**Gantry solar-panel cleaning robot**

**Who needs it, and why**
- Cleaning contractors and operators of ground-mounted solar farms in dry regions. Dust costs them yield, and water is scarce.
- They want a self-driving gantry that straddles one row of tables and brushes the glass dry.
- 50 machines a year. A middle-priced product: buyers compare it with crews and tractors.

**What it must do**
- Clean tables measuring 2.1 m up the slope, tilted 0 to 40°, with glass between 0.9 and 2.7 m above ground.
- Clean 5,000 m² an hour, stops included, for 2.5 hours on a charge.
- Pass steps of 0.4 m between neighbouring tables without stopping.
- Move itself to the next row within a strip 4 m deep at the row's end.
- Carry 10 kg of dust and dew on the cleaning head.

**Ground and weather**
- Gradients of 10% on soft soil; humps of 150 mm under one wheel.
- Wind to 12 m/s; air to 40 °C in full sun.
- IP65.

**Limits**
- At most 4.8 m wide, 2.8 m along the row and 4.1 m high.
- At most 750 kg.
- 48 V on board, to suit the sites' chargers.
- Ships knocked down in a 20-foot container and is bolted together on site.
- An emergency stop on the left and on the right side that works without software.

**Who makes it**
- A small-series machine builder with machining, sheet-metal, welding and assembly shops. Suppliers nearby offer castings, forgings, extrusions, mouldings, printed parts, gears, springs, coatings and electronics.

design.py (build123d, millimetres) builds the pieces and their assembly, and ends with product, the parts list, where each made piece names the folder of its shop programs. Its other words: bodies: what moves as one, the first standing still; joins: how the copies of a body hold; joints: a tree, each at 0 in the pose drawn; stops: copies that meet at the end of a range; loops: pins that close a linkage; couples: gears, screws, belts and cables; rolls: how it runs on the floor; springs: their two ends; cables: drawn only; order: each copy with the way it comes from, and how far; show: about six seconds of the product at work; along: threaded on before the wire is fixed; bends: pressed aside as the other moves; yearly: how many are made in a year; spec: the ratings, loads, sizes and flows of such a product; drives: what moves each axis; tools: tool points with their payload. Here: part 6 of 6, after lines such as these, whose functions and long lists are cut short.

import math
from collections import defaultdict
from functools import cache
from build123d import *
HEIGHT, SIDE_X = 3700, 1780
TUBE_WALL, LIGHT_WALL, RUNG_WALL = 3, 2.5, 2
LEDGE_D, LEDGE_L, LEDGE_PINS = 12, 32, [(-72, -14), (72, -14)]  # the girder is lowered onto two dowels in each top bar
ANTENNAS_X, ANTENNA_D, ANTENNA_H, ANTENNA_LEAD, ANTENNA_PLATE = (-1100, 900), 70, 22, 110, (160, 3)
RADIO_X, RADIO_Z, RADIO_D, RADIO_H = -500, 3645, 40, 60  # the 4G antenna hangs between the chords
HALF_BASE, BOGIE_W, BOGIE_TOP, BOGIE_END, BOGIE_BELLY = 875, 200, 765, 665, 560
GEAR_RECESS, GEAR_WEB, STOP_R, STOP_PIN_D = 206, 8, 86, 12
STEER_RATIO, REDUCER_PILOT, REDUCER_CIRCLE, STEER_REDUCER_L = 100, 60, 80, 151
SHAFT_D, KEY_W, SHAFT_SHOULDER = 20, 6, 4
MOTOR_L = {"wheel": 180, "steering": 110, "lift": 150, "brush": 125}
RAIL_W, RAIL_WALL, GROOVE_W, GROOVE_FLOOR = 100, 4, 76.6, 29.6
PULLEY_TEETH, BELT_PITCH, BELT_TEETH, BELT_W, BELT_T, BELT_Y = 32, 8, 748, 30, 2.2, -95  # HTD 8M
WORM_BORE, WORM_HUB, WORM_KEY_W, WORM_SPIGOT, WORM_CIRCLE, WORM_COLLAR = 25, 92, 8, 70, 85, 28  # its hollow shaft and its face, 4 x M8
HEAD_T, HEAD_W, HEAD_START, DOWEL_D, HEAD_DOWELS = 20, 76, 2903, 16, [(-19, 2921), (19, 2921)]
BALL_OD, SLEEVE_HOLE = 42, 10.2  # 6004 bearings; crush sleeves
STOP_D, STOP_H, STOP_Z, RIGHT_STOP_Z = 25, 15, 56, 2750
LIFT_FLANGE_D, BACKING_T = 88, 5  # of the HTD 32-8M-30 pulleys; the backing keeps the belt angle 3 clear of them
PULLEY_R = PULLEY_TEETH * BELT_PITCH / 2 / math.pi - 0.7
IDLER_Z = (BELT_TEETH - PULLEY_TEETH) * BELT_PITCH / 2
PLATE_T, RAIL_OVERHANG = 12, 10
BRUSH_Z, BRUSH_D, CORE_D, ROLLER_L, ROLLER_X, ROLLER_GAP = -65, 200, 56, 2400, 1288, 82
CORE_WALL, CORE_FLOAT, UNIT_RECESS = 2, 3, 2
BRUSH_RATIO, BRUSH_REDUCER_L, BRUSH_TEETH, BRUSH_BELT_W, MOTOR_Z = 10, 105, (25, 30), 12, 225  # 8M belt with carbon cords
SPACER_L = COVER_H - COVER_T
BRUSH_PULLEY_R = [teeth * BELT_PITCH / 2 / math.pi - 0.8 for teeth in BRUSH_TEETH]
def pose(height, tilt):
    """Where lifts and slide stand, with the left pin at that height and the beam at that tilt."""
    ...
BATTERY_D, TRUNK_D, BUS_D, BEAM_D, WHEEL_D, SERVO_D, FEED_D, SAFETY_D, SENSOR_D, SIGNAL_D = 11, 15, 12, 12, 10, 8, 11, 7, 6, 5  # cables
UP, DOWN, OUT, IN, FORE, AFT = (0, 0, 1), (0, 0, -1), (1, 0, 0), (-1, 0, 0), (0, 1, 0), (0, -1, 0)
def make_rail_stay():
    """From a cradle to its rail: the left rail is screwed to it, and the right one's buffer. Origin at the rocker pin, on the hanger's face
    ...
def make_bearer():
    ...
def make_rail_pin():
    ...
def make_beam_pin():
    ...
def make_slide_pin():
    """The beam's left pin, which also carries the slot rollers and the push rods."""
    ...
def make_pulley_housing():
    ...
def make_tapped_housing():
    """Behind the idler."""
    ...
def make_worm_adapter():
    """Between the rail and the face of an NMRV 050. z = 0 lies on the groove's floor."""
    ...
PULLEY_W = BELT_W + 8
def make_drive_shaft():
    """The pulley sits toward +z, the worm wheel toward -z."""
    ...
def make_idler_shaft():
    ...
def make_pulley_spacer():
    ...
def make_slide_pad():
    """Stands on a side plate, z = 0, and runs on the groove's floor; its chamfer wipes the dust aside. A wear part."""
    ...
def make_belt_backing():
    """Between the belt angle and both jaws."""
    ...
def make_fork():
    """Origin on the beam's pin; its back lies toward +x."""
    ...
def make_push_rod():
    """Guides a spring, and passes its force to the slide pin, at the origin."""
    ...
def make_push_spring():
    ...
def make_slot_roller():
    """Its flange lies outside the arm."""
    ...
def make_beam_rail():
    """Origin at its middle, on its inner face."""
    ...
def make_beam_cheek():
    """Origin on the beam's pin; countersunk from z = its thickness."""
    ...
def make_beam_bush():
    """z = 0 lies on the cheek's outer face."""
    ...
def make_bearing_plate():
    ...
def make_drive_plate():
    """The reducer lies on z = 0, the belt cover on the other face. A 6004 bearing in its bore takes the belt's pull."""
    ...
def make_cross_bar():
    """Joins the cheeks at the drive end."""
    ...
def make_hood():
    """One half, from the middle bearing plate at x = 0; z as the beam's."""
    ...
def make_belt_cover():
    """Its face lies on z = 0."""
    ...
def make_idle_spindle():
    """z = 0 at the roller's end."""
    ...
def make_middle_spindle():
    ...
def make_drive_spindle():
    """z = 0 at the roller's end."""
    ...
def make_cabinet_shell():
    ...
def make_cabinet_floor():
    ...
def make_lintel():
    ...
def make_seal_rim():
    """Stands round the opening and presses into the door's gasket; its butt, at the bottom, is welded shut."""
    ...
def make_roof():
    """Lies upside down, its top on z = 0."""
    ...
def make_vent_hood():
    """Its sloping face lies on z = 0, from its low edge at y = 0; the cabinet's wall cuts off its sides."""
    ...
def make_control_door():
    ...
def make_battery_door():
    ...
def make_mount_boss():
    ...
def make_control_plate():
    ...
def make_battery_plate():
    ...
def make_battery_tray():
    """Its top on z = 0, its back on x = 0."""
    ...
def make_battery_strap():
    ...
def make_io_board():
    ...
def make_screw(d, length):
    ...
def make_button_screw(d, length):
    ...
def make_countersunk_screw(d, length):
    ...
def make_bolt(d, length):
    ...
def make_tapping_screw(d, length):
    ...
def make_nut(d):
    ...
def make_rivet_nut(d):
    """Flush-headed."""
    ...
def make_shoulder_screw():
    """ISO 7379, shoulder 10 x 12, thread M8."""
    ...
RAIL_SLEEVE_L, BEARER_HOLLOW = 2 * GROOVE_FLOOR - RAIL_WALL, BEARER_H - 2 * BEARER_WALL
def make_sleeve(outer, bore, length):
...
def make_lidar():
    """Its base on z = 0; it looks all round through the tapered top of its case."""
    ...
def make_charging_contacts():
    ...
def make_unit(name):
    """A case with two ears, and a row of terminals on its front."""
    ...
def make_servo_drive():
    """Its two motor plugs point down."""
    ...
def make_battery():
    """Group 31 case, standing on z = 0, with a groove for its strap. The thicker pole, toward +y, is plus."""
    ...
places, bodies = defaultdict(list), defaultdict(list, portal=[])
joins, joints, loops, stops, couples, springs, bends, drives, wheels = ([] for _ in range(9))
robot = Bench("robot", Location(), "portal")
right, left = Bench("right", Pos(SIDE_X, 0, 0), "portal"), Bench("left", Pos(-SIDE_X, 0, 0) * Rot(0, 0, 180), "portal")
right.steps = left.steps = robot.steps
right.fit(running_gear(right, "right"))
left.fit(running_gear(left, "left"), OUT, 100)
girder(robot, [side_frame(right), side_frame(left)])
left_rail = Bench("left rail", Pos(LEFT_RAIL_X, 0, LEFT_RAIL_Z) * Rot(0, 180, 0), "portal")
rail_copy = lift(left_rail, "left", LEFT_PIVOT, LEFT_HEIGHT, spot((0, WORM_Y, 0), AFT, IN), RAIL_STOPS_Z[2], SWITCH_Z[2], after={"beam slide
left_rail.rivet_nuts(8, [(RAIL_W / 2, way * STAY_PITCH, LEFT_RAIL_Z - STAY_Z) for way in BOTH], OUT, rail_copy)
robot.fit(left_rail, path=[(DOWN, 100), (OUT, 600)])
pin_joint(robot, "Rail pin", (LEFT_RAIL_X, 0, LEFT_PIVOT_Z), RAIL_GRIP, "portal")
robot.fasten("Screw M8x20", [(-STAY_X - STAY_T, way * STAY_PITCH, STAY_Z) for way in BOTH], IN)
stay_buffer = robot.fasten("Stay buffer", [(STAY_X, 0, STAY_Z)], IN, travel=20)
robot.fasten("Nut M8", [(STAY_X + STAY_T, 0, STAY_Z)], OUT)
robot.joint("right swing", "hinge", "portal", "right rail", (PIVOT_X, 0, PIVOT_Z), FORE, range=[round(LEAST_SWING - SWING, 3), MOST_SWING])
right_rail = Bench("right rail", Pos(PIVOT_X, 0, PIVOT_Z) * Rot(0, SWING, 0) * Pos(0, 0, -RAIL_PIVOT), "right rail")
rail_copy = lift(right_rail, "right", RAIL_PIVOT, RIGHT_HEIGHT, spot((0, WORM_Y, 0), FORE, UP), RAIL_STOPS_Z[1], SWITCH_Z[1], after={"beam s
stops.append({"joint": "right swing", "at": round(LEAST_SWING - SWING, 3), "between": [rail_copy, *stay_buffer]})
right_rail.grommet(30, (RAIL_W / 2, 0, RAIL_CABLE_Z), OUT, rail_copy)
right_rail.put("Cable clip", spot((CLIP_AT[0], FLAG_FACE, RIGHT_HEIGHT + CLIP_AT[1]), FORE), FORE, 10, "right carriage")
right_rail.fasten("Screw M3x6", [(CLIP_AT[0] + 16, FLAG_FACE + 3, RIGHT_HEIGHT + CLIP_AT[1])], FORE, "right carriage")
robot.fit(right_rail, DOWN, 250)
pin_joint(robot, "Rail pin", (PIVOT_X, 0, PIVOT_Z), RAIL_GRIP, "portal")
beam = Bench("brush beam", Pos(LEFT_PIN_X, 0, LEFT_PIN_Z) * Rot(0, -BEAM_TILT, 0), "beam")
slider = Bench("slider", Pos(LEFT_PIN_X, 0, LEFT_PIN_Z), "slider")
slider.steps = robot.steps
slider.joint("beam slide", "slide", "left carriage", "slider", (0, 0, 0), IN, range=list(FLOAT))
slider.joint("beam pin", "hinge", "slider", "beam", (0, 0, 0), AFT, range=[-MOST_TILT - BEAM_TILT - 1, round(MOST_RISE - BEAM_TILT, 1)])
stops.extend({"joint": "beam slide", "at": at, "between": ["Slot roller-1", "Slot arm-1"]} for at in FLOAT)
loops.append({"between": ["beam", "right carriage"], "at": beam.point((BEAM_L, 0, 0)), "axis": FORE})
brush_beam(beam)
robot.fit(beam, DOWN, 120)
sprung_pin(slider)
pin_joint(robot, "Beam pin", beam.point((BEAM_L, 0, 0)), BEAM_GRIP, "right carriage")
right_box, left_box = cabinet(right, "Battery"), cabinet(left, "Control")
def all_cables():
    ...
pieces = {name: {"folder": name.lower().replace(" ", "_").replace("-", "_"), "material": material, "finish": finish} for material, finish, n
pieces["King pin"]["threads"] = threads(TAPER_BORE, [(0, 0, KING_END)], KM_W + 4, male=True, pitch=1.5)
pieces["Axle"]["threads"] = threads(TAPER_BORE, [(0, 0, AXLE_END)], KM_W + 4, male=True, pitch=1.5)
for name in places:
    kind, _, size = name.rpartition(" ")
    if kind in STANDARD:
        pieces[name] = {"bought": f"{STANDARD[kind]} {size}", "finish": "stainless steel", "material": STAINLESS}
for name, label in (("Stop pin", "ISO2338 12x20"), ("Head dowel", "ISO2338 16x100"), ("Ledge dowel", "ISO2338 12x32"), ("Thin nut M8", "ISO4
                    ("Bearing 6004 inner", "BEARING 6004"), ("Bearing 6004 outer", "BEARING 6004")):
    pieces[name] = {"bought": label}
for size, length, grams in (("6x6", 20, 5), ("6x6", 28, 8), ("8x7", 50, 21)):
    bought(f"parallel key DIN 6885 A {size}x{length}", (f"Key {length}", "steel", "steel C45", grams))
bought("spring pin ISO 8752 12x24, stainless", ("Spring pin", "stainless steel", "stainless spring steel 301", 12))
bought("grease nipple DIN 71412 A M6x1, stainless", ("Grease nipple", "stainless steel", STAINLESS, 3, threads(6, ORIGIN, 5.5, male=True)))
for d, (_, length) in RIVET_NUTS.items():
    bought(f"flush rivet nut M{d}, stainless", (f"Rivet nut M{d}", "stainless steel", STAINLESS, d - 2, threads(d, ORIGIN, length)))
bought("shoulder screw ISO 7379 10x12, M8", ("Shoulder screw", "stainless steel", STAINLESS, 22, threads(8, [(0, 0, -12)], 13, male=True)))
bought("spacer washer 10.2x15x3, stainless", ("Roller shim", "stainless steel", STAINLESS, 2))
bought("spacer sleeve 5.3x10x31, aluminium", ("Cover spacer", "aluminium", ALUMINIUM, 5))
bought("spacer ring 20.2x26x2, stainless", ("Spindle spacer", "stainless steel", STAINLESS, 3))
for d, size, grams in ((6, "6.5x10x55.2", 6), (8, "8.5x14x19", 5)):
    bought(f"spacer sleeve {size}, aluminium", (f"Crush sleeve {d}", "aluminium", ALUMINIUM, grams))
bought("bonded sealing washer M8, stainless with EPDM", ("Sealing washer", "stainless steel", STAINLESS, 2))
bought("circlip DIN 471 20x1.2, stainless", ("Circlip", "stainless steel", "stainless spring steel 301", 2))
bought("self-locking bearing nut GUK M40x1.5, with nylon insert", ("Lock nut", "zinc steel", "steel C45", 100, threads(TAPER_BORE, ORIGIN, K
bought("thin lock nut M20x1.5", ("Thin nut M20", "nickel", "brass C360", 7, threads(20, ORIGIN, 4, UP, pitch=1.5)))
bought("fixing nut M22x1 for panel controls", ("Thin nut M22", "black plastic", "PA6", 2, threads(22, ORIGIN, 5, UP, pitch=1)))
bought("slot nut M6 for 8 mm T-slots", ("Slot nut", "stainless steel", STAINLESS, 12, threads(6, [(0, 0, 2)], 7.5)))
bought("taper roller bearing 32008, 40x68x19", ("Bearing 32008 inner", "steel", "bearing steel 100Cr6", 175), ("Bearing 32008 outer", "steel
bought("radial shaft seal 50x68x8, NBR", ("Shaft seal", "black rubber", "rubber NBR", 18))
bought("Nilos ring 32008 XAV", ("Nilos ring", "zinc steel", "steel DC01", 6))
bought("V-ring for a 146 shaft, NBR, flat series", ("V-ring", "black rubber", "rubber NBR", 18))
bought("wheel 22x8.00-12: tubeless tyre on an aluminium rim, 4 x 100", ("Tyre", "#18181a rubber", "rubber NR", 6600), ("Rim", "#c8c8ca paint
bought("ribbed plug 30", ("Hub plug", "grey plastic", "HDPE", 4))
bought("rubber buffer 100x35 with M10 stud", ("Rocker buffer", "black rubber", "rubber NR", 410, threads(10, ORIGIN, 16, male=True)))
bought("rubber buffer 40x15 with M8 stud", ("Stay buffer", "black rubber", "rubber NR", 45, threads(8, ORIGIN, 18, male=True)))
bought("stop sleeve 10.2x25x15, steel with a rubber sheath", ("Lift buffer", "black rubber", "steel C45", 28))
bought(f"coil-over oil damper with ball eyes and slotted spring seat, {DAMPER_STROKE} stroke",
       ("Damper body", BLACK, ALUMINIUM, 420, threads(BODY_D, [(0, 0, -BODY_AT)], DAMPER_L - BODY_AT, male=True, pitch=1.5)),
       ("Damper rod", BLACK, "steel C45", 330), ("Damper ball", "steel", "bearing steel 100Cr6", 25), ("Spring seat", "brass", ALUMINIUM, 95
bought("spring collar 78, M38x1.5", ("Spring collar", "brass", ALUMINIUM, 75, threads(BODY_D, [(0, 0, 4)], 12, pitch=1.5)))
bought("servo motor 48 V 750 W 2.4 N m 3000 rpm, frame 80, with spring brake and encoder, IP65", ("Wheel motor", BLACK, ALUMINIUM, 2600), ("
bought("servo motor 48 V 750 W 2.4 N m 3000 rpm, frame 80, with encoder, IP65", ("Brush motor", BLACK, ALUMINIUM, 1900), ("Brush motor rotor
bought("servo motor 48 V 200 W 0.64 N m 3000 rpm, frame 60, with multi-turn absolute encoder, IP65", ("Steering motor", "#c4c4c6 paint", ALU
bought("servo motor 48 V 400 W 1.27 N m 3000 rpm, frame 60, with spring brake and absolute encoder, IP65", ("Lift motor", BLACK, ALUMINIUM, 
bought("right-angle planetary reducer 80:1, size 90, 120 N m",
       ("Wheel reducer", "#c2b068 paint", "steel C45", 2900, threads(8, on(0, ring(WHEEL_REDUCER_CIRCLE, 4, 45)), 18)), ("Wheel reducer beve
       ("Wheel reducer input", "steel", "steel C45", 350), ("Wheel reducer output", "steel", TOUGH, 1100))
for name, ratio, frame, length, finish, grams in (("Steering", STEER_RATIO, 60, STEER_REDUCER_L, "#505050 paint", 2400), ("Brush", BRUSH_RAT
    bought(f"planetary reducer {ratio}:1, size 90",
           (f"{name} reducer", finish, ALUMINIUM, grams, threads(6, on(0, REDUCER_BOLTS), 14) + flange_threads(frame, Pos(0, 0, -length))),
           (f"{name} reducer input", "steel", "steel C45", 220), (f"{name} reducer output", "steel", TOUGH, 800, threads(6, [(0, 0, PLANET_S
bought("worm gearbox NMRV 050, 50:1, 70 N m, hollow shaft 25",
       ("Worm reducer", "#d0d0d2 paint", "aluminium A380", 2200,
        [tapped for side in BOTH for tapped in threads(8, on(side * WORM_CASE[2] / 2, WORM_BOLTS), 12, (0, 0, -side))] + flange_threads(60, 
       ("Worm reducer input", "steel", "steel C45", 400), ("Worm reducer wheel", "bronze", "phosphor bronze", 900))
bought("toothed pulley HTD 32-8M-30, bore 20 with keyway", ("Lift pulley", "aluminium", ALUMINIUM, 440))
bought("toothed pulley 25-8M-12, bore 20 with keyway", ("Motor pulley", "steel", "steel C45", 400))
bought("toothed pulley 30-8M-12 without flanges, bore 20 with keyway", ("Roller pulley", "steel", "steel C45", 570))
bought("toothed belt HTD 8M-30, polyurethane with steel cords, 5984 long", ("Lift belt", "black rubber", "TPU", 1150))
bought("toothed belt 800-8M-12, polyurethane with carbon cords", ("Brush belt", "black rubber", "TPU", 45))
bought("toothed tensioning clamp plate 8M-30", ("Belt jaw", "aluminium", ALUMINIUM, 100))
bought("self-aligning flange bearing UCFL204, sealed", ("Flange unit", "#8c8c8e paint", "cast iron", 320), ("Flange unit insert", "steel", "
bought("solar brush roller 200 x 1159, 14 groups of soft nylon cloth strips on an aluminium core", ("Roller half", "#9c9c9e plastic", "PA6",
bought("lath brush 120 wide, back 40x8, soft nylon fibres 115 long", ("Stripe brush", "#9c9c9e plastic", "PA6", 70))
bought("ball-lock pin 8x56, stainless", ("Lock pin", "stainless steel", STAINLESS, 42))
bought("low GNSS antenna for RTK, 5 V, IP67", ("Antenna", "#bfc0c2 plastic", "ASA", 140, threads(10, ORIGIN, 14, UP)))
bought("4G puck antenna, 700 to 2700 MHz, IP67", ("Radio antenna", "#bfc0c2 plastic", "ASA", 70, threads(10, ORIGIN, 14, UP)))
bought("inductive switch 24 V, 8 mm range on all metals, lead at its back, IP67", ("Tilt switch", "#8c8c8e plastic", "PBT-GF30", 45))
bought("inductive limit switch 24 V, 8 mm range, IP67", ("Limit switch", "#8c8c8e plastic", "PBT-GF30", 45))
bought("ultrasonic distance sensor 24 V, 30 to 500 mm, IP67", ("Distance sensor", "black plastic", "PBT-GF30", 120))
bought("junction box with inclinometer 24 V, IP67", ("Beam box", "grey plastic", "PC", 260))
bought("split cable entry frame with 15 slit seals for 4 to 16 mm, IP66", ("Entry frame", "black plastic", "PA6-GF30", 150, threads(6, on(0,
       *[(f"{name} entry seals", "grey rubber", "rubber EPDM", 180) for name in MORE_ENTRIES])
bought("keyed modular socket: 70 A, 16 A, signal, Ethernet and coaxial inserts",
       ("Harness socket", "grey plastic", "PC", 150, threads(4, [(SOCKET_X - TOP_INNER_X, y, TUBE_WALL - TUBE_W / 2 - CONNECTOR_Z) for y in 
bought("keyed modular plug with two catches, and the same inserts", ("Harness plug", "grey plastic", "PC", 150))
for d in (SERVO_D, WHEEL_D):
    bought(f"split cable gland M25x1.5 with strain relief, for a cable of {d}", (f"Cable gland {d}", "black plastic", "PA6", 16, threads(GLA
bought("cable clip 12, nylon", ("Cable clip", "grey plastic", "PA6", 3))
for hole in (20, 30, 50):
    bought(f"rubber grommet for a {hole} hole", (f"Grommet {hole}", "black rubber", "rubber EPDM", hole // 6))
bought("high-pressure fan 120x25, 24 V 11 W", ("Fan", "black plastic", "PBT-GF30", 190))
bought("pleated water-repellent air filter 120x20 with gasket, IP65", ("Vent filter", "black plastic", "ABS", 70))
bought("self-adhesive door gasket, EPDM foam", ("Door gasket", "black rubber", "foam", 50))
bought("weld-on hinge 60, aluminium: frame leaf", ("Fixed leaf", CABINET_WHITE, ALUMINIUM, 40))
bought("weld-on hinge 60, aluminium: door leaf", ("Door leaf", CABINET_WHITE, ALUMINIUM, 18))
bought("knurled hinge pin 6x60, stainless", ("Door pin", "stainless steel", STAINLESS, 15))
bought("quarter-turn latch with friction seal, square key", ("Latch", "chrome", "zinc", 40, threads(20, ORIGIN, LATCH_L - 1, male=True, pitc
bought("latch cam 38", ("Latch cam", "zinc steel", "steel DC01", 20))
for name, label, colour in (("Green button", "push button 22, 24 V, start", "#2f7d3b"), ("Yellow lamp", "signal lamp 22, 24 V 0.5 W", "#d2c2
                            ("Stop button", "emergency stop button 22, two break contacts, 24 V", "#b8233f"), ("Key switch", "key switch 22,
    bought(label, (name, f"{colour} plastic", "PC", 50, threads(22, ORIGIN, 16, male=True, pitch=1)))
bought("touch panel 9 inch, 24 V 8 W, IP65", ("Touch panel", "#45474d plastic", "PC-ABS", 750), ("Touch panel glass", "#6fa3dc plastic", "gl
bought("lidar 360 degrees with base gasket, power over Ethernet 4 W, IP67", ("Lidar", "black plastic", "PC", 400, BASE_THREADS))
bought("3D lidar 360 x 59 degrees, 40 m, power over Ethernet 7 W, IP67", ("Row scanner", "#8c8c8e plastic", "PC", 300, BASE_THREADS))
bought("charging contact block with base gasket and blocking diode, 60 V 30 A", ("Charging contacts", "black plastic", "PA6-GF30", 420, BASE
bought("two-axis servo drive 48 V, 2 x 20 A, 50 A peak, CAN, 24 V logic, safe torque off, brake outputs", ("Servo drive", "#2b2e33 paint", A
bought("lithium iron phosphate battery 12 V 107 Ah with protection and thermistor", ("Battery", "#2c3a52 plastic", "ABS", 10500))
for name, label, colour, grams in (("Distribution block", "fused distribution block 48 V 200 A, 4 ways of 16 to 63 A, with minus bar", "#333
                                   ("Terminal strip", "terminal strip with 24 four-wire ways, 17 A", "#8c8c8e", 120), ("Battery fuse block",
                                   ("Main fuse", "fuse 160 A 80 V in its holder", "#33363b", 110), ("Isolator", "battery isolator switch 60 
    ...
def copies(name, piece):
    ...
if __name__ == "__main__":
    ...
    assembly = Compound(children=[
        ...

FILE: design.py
        *copies("Worm adapter", make_worm_adapter()),  # Worm adapter
        *copies("Slide pad", make_slide_pad()),  # Slide pad
        *copies("Belt backing", make_belt_backing()),  # Belt backing
        *copies("Drive shaft", make_drive_shaft()),  # Drive shaft
        *copies("Pulley housing", make_pulley_housing()),  # Pulley housing
        *copies("Pulley spacer", make_pulley_spacer()),  # Pulley spacer
        *copies("Tapped housing", make_tapped_housing()),  # Tapped housing
        *copies("Idler shaft", make_idler_shaft()),  # Idler shaft
        *copies("Rail pin", make_rail_pin()),  # Rail pin
        *copies("Rail stay", make_rail_stay()),  # Rail stay
        *copies("Fork", make_fork()),  # Fork
        *copies("Bearing plate", make_bearing_plate()),  # Bearing plate
        *copies("Middle spindle", make_middle_spindle()),  # Middle spindle
        *copies("Idle spindle", make_idle_spindle()),  # Idle spindle
        *copies("Drive plate", make_drive_plate()),  # Drive plate
        *copies("Drive spindle", make_drive_spindle()),  # Drive spindle
        *copies("Belt cover", make_belt_cover()),  # Belt cover
        *copies("Cross bar", make_cross_bar()),  # Cross bar
        *copies("Beam rail", make_beam_rail()),  # Beam rail
        *copies("Beam cheek", make_beam_cheek()),  # Beam cheek
        *copies("Beam bush", make_beam_bush()),  # Beam bush
        *copies("Hood", make_hood()),  # Hood
        *copies("Beam pin", make_beam_pin()),  # Beam pin
        *copies("Slot roller", make_slot_roller()),  # Slot roller
        *copies("Slide pin", make_slide_pin()),  # Slide pin
        *copies("Push rod", make_push_rod()),  # Push rod
        *copies("Push spring", make_push_spring()),  # Push spring
        *copies("Bearer", make_bearer()),  # Bearer
        *copies("Cabinet shell", make_cabinet_shell()),  # Cabinet shell
        *copies("Cabinet floor", make_cabinet_floor()),  # Cabinet floor
        *copies("Lintel", make_lintel()),  # Lintel
        *copies("Seal rim", make_seal_rim()),  # Seal rim
        *copies("Mount boss", make_mount_boss()),  # Mount boss
        *copies("Roof", make_roof()),  # Roof
        *copies("Vent hood", make_vent_hood()),  # Vent hood
        *copies("Battery plate", make_battery_plate()),  # Battery plate
        *copies("IO board", make_io_board()),  # IO board
        *copies("Battery tray", make_battery_tray()),  # Battery tray
        *copies("Battery strap", make_battery_strap()),  # Battery strap
        *copies("Battery door", make_battery_door()),  # Battery door
        *copies("Control plate", make_control_plate()),  # Control plate
        *copies("Control door", make_control_door()),  # Control door
        *copies("Rivet nut M10", make_rivet_nut(10)),  # Rivet nut M10
        *copies("Rocker buffer", make_rocker_buffer()),  # Rocker buffer
        *copies("Grommet 50", make_grommet(50, LIGHT_WALL)),  # Grommet 50
        *copies("Bearing 32008 inner", make_taper_cone()),  # Bearing 32008 inner
        *copies("Bearing 32008 outer", make_taper_cup()),  # Bearing 32008 outer
        *copies("Shaft seal", make_shaft_seal()),  # Shaft seal
        *copies("Lock nut", make_lock_nut()),  # Lock nut
        *copies("Nilos ring", make_nilos_ring()),  # Nilos ring
        *copies("V-ring", make_v_ring()),  # V-ring
        *copies("Grease nipple", make_grease_nipple()),  # Grease nipple
        *copies("Stop pin", make_dowel(STOP_PIN_D, 20)),  # Stop pin
        *copies("Head dowel", make_dowel(DOWEL_D, RAIL_W)),  # Head dowel
        *copies("Ledge dowel", make_dowel(LEDGE_D, LEDGE_L)),  # Ledge dowel
        *copies("Spring pin", make_spring_pin()),  # Spring pin
        *copies("Cable gland 8", make_cable_gland(SERVO_D)),  # Cable gland 8
        *copies("Cable gland 10", make_cable_gland(WHEEL_D)),  # Cable gland 10
        *copies("Steering reducer", make_planetary(60, STEER_REDUCER_L)),  # Steering reducer
        *copies("Steering reducer input", make_reducer_input(60, STEER_REDUCER_L + PLANET_BACK - 0.2)),  # Steering reducer input
        *copies("Steering reducer output", make_planetary_output()),  # Steering reducer output
        *copies("Steering motor", make_motor(60, MOTOR_L["steering"], UP)),  # Steering motor
        *copies("Steering motor rotor", make_motor_rotor(60, MOTOR_L["steering"])),  # Steering motor rotor
        *copies("Wheel reducer", make_wheel_planet_stage()),  # Wheel reducer
        *copies("Wheel reducer bevel", make_wheel_bevel_stage()),  # Wheel reducer bevel
        *copies("Wheel reducer input", make_reducer_input(80, CORNER_REACH)),  # Wheel reducer input
        *copies("Wheel reducer output", make_wheel_reducer_output()),  # Wheel reducer output
        *copies("Wheel motor", make_motor(80, MOTOR_L["wheel"], FORE)),  # Wheel motor
        *copies("Wheel motor rotor", make_motor_rotor(80, MOTOR_L["wheel"])),  # Wheel motor rotor
        *copies("Hub plug", make_hub_plug()),  # Hub plug
        *copies("Rim", make_rim()),  # Rim
        *copies("Tyre", make_tyre()),  # Tyre
        *copies("Rivet nut M8", make_rivet_nut(8)),  # Rivet nut M8
        *copies("Damper ball", make_damper_ball()),  # Damper ball
        *copies("Damper body", make_damper_body()),  # Damper body
        *copies("Damper rod", make_damper_rod()),  # Damper rod
        *copies("Spring collar", make_spring_collar()),  # Spring collar
        *copies("Spring seat", make_spring_seat()),  # Spring seat
        *copies("Grommet 20", make_grommet(20, LIGHT_WALL)),  # Grommet 20
        *copies("Antenna", make_antenna(ANTENNA_D, ANTENNA_H)),  # Antenna
        *copies("Radio antenna", make_antenna(RADIO_D, RADIO_H)),  # Radio antenna
        *copies("Row scanner", make_lidar()),  # Row scanner
        *copies("Harness socket", make_harness_socket()),  # Harness socket
        *copies("Harness plug", make_harness_plug()),  # Harness plug
        *copies("Crush sleeve 6", make_sleeve(10, 6.5, RAIL_SLEEVE_L)),  # Crush sleeve 6
        *copies("Bearing 6200 inner", make_ring(10, 16.4, 9)),  # Bearing 6200 inner
        *copies("Bearing 6200 outer", make_ring(16.5, 30, 9)),  # Bearing 6200 outer
        *copies("Roller shim", make_sleeve(15, 10.2, 3)),  # Roller shim
        *copies("Shoulder screw", make_shoulder_screw()),  # Shoulder screw
        *copies("Thin nut M8", make_ring_nut(8, 13, 4)),  # Thin nut M8
        *copies("Lift buffer", make_sleeve(STOP_D, 10.2, STOP_H)),  # Lift buffer
        *copies("Limit switch", make_switch()),  # Limit switch
        *copies("Tilt switch", make_switch()),  # Tilt switch
        *copies("Worm reducer", make_worm_case()),  # Worm reducer
        *copies("Worm reducer input", make_reducer_input(60, WORM_REACH)),  # Worm reducer input
        *copies("Worm reducer wheel", make_worm_wheel()),  # Worm reducer wheel
        *copies("Bearing 6004 inner", make_ring(20, 27, 12)),  # Bearing 6004 inner
        *copies("Bearing 6004 outer", make_ring(27.1, BALL_OD, 12)),  # Bearing 6004 outer
        *copies("Lift pulley", make_pulley(PULLEY_R, PULLEY_TEETH, PULLEY_W, 0, LIFT_FLANGE_D)),  # Lift pulley
        *copies("Lift motor", make_motor(60, MOTOR_L["lift"])),  # Lift motor
        *copies("Lift motor rotor", make_motor_rotor(60, MOTOR_L["lift"])),  # Lift motor rotor
        *copies("Lift belt", make_belt(PULLEY_R, PULLEY_R, IDLER_Z, BELT_W, BELT_T)),  # Lift belt
        *copies("Belt jaw", make_belt_jaw()),  # Belt jaw
        *copies("Circlip", make_circlip()),  # Circlip
        *copies("Stay buffer", make_stay_buffer()),  # Stay buffer
        *copies("Grommet 30", make_grommet(30, RAIL_WALL)),  # Grommet 30
        *copies("Cable clip", make_cable_clip()),  # Cable clip
        *copies("Flange unit", make_flange_housing()),  # Flange unit
        *copies("Flange unit insert", make_flange_insert()),  # Flange unit insert
        *copies("Washer M10", make_sleeve(20, 10.5, 2)),  # Washer M10
        *copies("Set screw", make_set_screw()),  # Set screw
        *copies("Roller half", make_roller_half()),  # Roller half
        *copies("Stripe brush", make_stripe_brush()),  # Stripe brush
        *copies("Brush reducer", make_planetary(80, BRUSH_REDUCER_L)),  # Brush reducer

        *copies("Brush reducer input", make_reducer_input(80, BRUSH_REDUCER_L + PLANET_BACK - 0.2)),  # Brush reducer input
        *copies("Brush reducer output", make_planetary_output()),  # Brush reducer output
        *copies("Brush motor", make_motor(80, MOTOR_L["brush"])),  # Brush motor
        *copies("Brush motor rotor", make_motor_rotor(80, MOTOR_L["brush"])),  # Brush motor rotor
        *copies("Motor pulley", make_pulley(BRUSH_PULLEY_R[0], BRUSH_TEETH[0], 20, 15 - SHAFT_SHOULDER, 70)),  # Motor pulley
        *copies("Roller pulley", make_pulley(BRUSH_PULLEY_R[1], BRUSH_TEETH[1], 20, 15 - PLATE_T)),  # Roller pulley
        *copies("Brush belt", make_belt(*BRUSH_PULLEY_R, MOTOR_Z - BRUSH_Z, BRUSH_BELT_W, BELT_T)),  # Brush belt
        *copies("Cover spacer", make_sleeve(10, 5.3, SPACER_L)),  # Cover spacer
        *copies("Spindle spacer", make_sleeve(26, SHAFT_D + 0.2, UNIT_RECESS)),  # Spindle spacer
        *copies("Lock pin", make_lock_pin()),  # Lock pin
        *copies("Slot nut", make_slot_nut()),  # Slot nut
        *copies("Distance sensor", make_beam_sensor(36)),  # Distance sensor
        *copies("Beam box", make_beam_sensor(110)),  # Beam box
        *copies("Crush sleeve 8", make_sleeve(14, 8.5, BEARER_HOLLOW)),  # Crush sleeve 8
        *copies("Fixed leaf", make_fixed_leaf()),  # Fixed leaf
        *copies("Entry frame", make_entry_frame()),  # Entry frame
        *copies("Battery entry seals", make_entry_seals("Battery")),  # Battery entry seals
        *copies("Control entry seals", make_entry_seals("Control")),  # Control entry seals
        *copies("Thin nut M20", make_ring_nut(20, 24, 4)),  # Thin nut M20
        *copies("Sealing washer", make_sleeve(16, 8.5, 1.5)),  # Sealing washer
        *copies("Fan", make_fan()),  # Fan
        *copies("Vent filter", make_vent_filter()),  # Vent filter
        *copies("Standoff", make_standoff()),  # Standoff
        *copies("Servo drive", make_servo_drive()),  # Servo drive
        *copies("Distribution block", make_unit("Distribution block")),  # Distribution block
        *copies("Terminal strip", make_unit("Terminal strip")),  # Terminal strip
        *copies("Battery fuse block", make_unit("Battery fuse block")),  # Battery fuse block
        *copies("Main fuse", make_unit("Main fuse")),  # Main fuse
        *copies("Isolator", make_unit("Isolator")),  # Isolator
        *copies("Main contactor", make_unit("Main contactor")),  # Main contactor
        *copies("Rivet nut M6", make_rivet_nut(6)),  # Rivet nut M6
        *copies("Battery", make_battery()),  # Battery
        *copies("Door leaf", make_door_leaf()),  # Door leaf
        *copies("Door gasket", make_door_gasket()),  # Door gasket
        *copies("Latch", make_latch_body()),  # Latch
        *copies("Latch spindle", make_latch_spindle()),  # Latch spindle
        *copies("Latch cam", make_latch_cam()),  # Latch cam
        *copies("Key switch", make_button(28, 22)),  # Key switch
        *copies("Thin nut M22", make_ring_nut(22, 27, 5)),  # Thin nut M22
        *copies("Stop button", make_button(40, 28)),  # Stop button
        *copies("Lidar", make_lidar()),  # Lidar
        *copies("Charging contacts", make_charging_contacts()),  # Charging contacts
        *copies("Door pin", make_door_pin()),  # Door pin
        *copies("Navigation computer", make_unit("Navigation computer")),  # Navigation computer
        *copies("RTK receiver", make_unit("RTK receiver")),  # RTK receiver
        *copies("DC converter", make_unit("DC converter")),  # DC converter
        *copies("Control fuse block", make_unit("Control fuse block")),  # Control fuse block
        *copies("Safety relay", make_unit("Safety relay")),  # Safety relay
        *copies("Green button", make_button(28, 16)),  # Green button
        *copies("Yellow lamp", make_button(28, 16)),  # Yellow lamp
        *copies("Black button", make_button(28, 16)),  # Black button
        *copies("Touch panel", make_touch_panel()),  # Touch panel
        *copies("Touch panel glass", make_touch_glass()),  # Touch panel glass
        *copies("Bolt M10x30", make_bolt(10, 30)),  # Bolt M10x30
        *copies("Bolt M10x35", make_bolt(10, 35)),  # Bolt M10x35
        *copies("Bolt M12x16", make_bolt(12, 16)),  # Bolt M12x16
        *copies("Bolt M16x40", make_bolt(16, 40)),  # Bolt M16x40
        *copies("Button screw M5x10", make_button_screw(5, 10)),  # Button screw M5x10
        *copies("Button screw M5x16", make_button_screw(5, 16)),  # Button screw M5x16
        *copies("Button screw M6x16", make_button_screw(6, 16)),  # Button screw M6x16
        *copies("Button screw M6x25", make_button_screw(6, 25)),  # Button screw M6x25
        *copies("Button screw M10x25", make_button_screw(10, 25)),  # Button screw M10x25
        *copies("Button screw M10x30", make_button_screw(10, 30)),  # Button screw M10x30
        *copies("Countersunk M6x16", make_countersunk_screw(6, 16)),  # Countersunk M6x16
        *copies("Countersunk M6x20", make_countersunk_screw(6, 20)),  # Countersunk M6x20
        *copies("Countersunk M6x55", make_countersunk_screw(6, 55)),  # Countersunk M6x55
        *copies("Countersunk M8x20", make_countersunk_screw(8, 20)),  # Countersunk M8x20
        *copies("Key 20", make_key(20)),  # Key 20
        *copies("Key 28", make_key(28)),  # Key 28
        *copies("Key 50", make_key(50, WORM_BORE, WORM_KEY_W)),  # Key 50
        *copies("Nut M6", make_nut(6)),  # Nut M6
        *copies("Nut M8", make_nut(8)),  # Nut M8
        *copies("Nut M10", make_nut(10)),  # Nut M10
        *copies("Nut M16", make_nut(16)),  # Nut M16
        *copies("Screw M3x6", make_screw(3, 6)),  # Screw M3x6
        *copies("Screw M4x6", make_screw(4, 6)),  # Screw M4x6
        *copies("Screw M4x8", make_screw(4, 8)),  # Screw M4x8
        *copies("Screw M4x10", make_screw(4, 10)),  # Screw M4x10
        *copies("Screw M4x20", make_screw(4, 20)),  # Screw M4x20
        *copies("Screw M5x20", make_screw(5, 20)),  # Screw M5x20
        *copies("Screw M5x25", make_screw(5, 25)),  # Screw M5x25
        *copies("Screw M5x40", make_screw(5, 40)),  # Screw M5x40
        *copies("Screw M5x45", make_screw(5, 45)),  # Screw M5x45
        *copies("Screw M6x12", make_screw(6, 12)),  # Screw M6x12
        *copies("Screw M6x16", make_screw(6, 16)),  # Screw M6x16
        *copies("Screw M6x20", make_screw(6, 20)),  # Screw M6x20
        *copies("Screw M6x40", make_screw(6, 40)),  # Screw M6x40
        *copies("Screw M6x80", make_screw(6, 80)),  # Screw M6x80
        *copies("Screw M6x140", make_screw(6, 140)),  # Screw M6x140
        *copies("Screw M8x12", make_screw(8, 12)),  # Screw M8x12
        *copies("Screw M8x16", make_screw(8, 16)),  # Screw M8x16
        *copies("Screw M8x20", make_screw(8, 20)),  # Screw M8x20
        *copies("Screw M8x25", make_screw(8, 25)),  # Screw M8x25
        *copies("Screw M8x30", make_screw(8, 30)),  # Screw M8x30
        *copies("Screw M8x45", make_screw(8, 45)),  # Screw M8x45
        *copies("Screw M10x16", make_screw(10, 16)),  # Screw M10x16
        *copies("Screw M10x20", make_screw(10, 20)),  # Screw M10x20
        *copies("Screw M10x25", make_screw(10, 25)),  # Screw M10x25
        *copies("Screw M10x35", make_screw(10, 35)),  # Screw M10x35
        *copies("Tapping screw 4.2x13", make_tapping_screw(4.2, 13)),  # Tapping screw 4.2x13
        *copies("Tapping screw 4.2x22", make_tapping_screw(4.2, 22)),  # Tapping screw 4.2x22
        *copies("Tapping screw 4.2x25", make_tapping_screw(4.2, 25)),  # Tapping screw 4.2x25
        *copies("Tapping screw 4.2x50", make_tapping_screw(4.2, 50)),  # Tapping screw 4.2x50
    ])


def steering(angle):
    return {f"{side} {end} steering": way * angle for side in ("left", "right") for end, way in (("front", 1), ("rear", -1))}


product = {
    "name": "Gantry solar-panel cleaning robot",
    "yearly": 50,
    "pieces": pieces,
    "bodies": bodies,
    "joins": joins,
    "joints": joints,
    "stops": stops,
    "loops": loops,
    "couples": couples,
    "springs": springs,
    "bends": bends,
    "drives": drives,
    # Rails; a cable carries both poles, except the battery's leads, the tap and the key's leads. Currents are rated / peak.
    #   48 V battery, 4 x 12 V 107 Ah in series: 160 A fuse, isolator, contactor with precharge; 25 mm2; all drives together 72 / 141 A.
    #   48 V drives: a distribution block in each cabinet, 2 x 6 mm2 to each drive; the left one (28 / 54 A) on a 63 A way and 2 x 10 mm2.
    #   48 V tap, between isolator and contactor, to the battery fuse block. Its 40 A way takes the charge from the door's contacts (58 V 30 A,
    #     2 x 6 mm2), with the key off and the contactor open too. Its 10 A way goes by key switch, terminal strips and bus to the converter.
    #   24 V control: converter, 15 A, to the control fuse block and nowhere else. Its ways: 4 A to the computer (with touch panel, receiver,
    #     lidars and scanner 3 A); 6 A by both terminal strips to the boards and fans (1.2 A) and the drives' logic and sensors (2 A);
    #     4 A to the relay's brake contact (3 A); 2 A to the relay itself and its other three contacts (torque-off and coil, 0.8 A).
    # Each cabinet has three two-axis drives (20 / 50 A an axis). One hybrid cable a motor carries phases, brake and encoder:
    #   drive 1, 50 A way: both wheel motors with brakes (phases 13 / 27 A, 1.5 mm2; supply 10 / 20 A each), through bogie and king pins;
    #   drive 2, 16 A way: both steering motors with absolute encoders (phases 5 / 10 A, 0.75 mm2; supply 2.2 / 4.4 A each), the same way;
    #   drive 3, 16 A way: the lift motor with brake (phases 10 / 15 A, 1 mm2; supply 3.6 / 5.4 A) and its two limit switches, through the far
    #     post, a harness plug and the cable chord. The right one, on a 50 A way, also has the brush motor (phases 18 / 36 A, 2.5 mm2;
    #     supply 16 / 33 A) and the beam's sensors, by the loop behind the right rail.
    # The stop circuit is wired (yellow), and passes no board or program. Both stop buttons lie in series in both channels of the safety
    # relay: the left one, with the reset button, directly, the right one by strips and bus. The relay's four contacts feed the strips:
    # torque-off A, torque-off B and the brakes' 24 V go from there to each of the six drives, and the fourth to the contactor's coil.
    # The bus joins the two strips with 16 cores: 48 V control and 24 V (4 x 2.5 mm2), those four, the stop channels (4), CAN (2), the tilt
    # switch and a spare. That switch, by the beam box and the loop, lies in series with the right lift's upper limit switch and the left one's lower.
    # The IO boards hang on the strips too. They pass CAN on to the drives, switch fan and lamp, and read the start button and the relay's
    # signal contact. The three antennas go to the receiver; this, the touch panel, both lidars and the row scanner, each on its own Ethernet, to the computer.
    "cables": all_cables(),
    "rolls": {"along": FORE, "wheels": wheels},
    "tools": [{"on": "Hood-1", "at": beam.point((ROLLER_X, 0, BRUSH_Z - BRUSH_D / 2)), "payload_kg": 10}],  # dust and dew; an estimate
    "order": robot.steps,
    "show": [
        {"move": pose(1150, 25), "seconds": 1.2},  # match the panels' slope
        {"move": {"brush": 2880, "roll": 1500}, "seconds": 2, "steady": True},  # sweep the row
        {"move": pose(2000, 18), "seconds": 0.9},  # lift clear
        {"move": pose(2700, 9), "seconds": 0.9},  # and raise the beam for the way to the next row
        {"move": steering(round(math.degrees(math.atan2(HALF_BASE, SIDE_X)))), "seconds": 0.6},  # ready to spin on the spot
        {"move": steering(-90), "seconds": 1},  # ready to crab to the next row
    ],
    "spec": {"size": [4260, 2350, 3700], "grams": 600000, "volts": 48, "ip": 65},
}
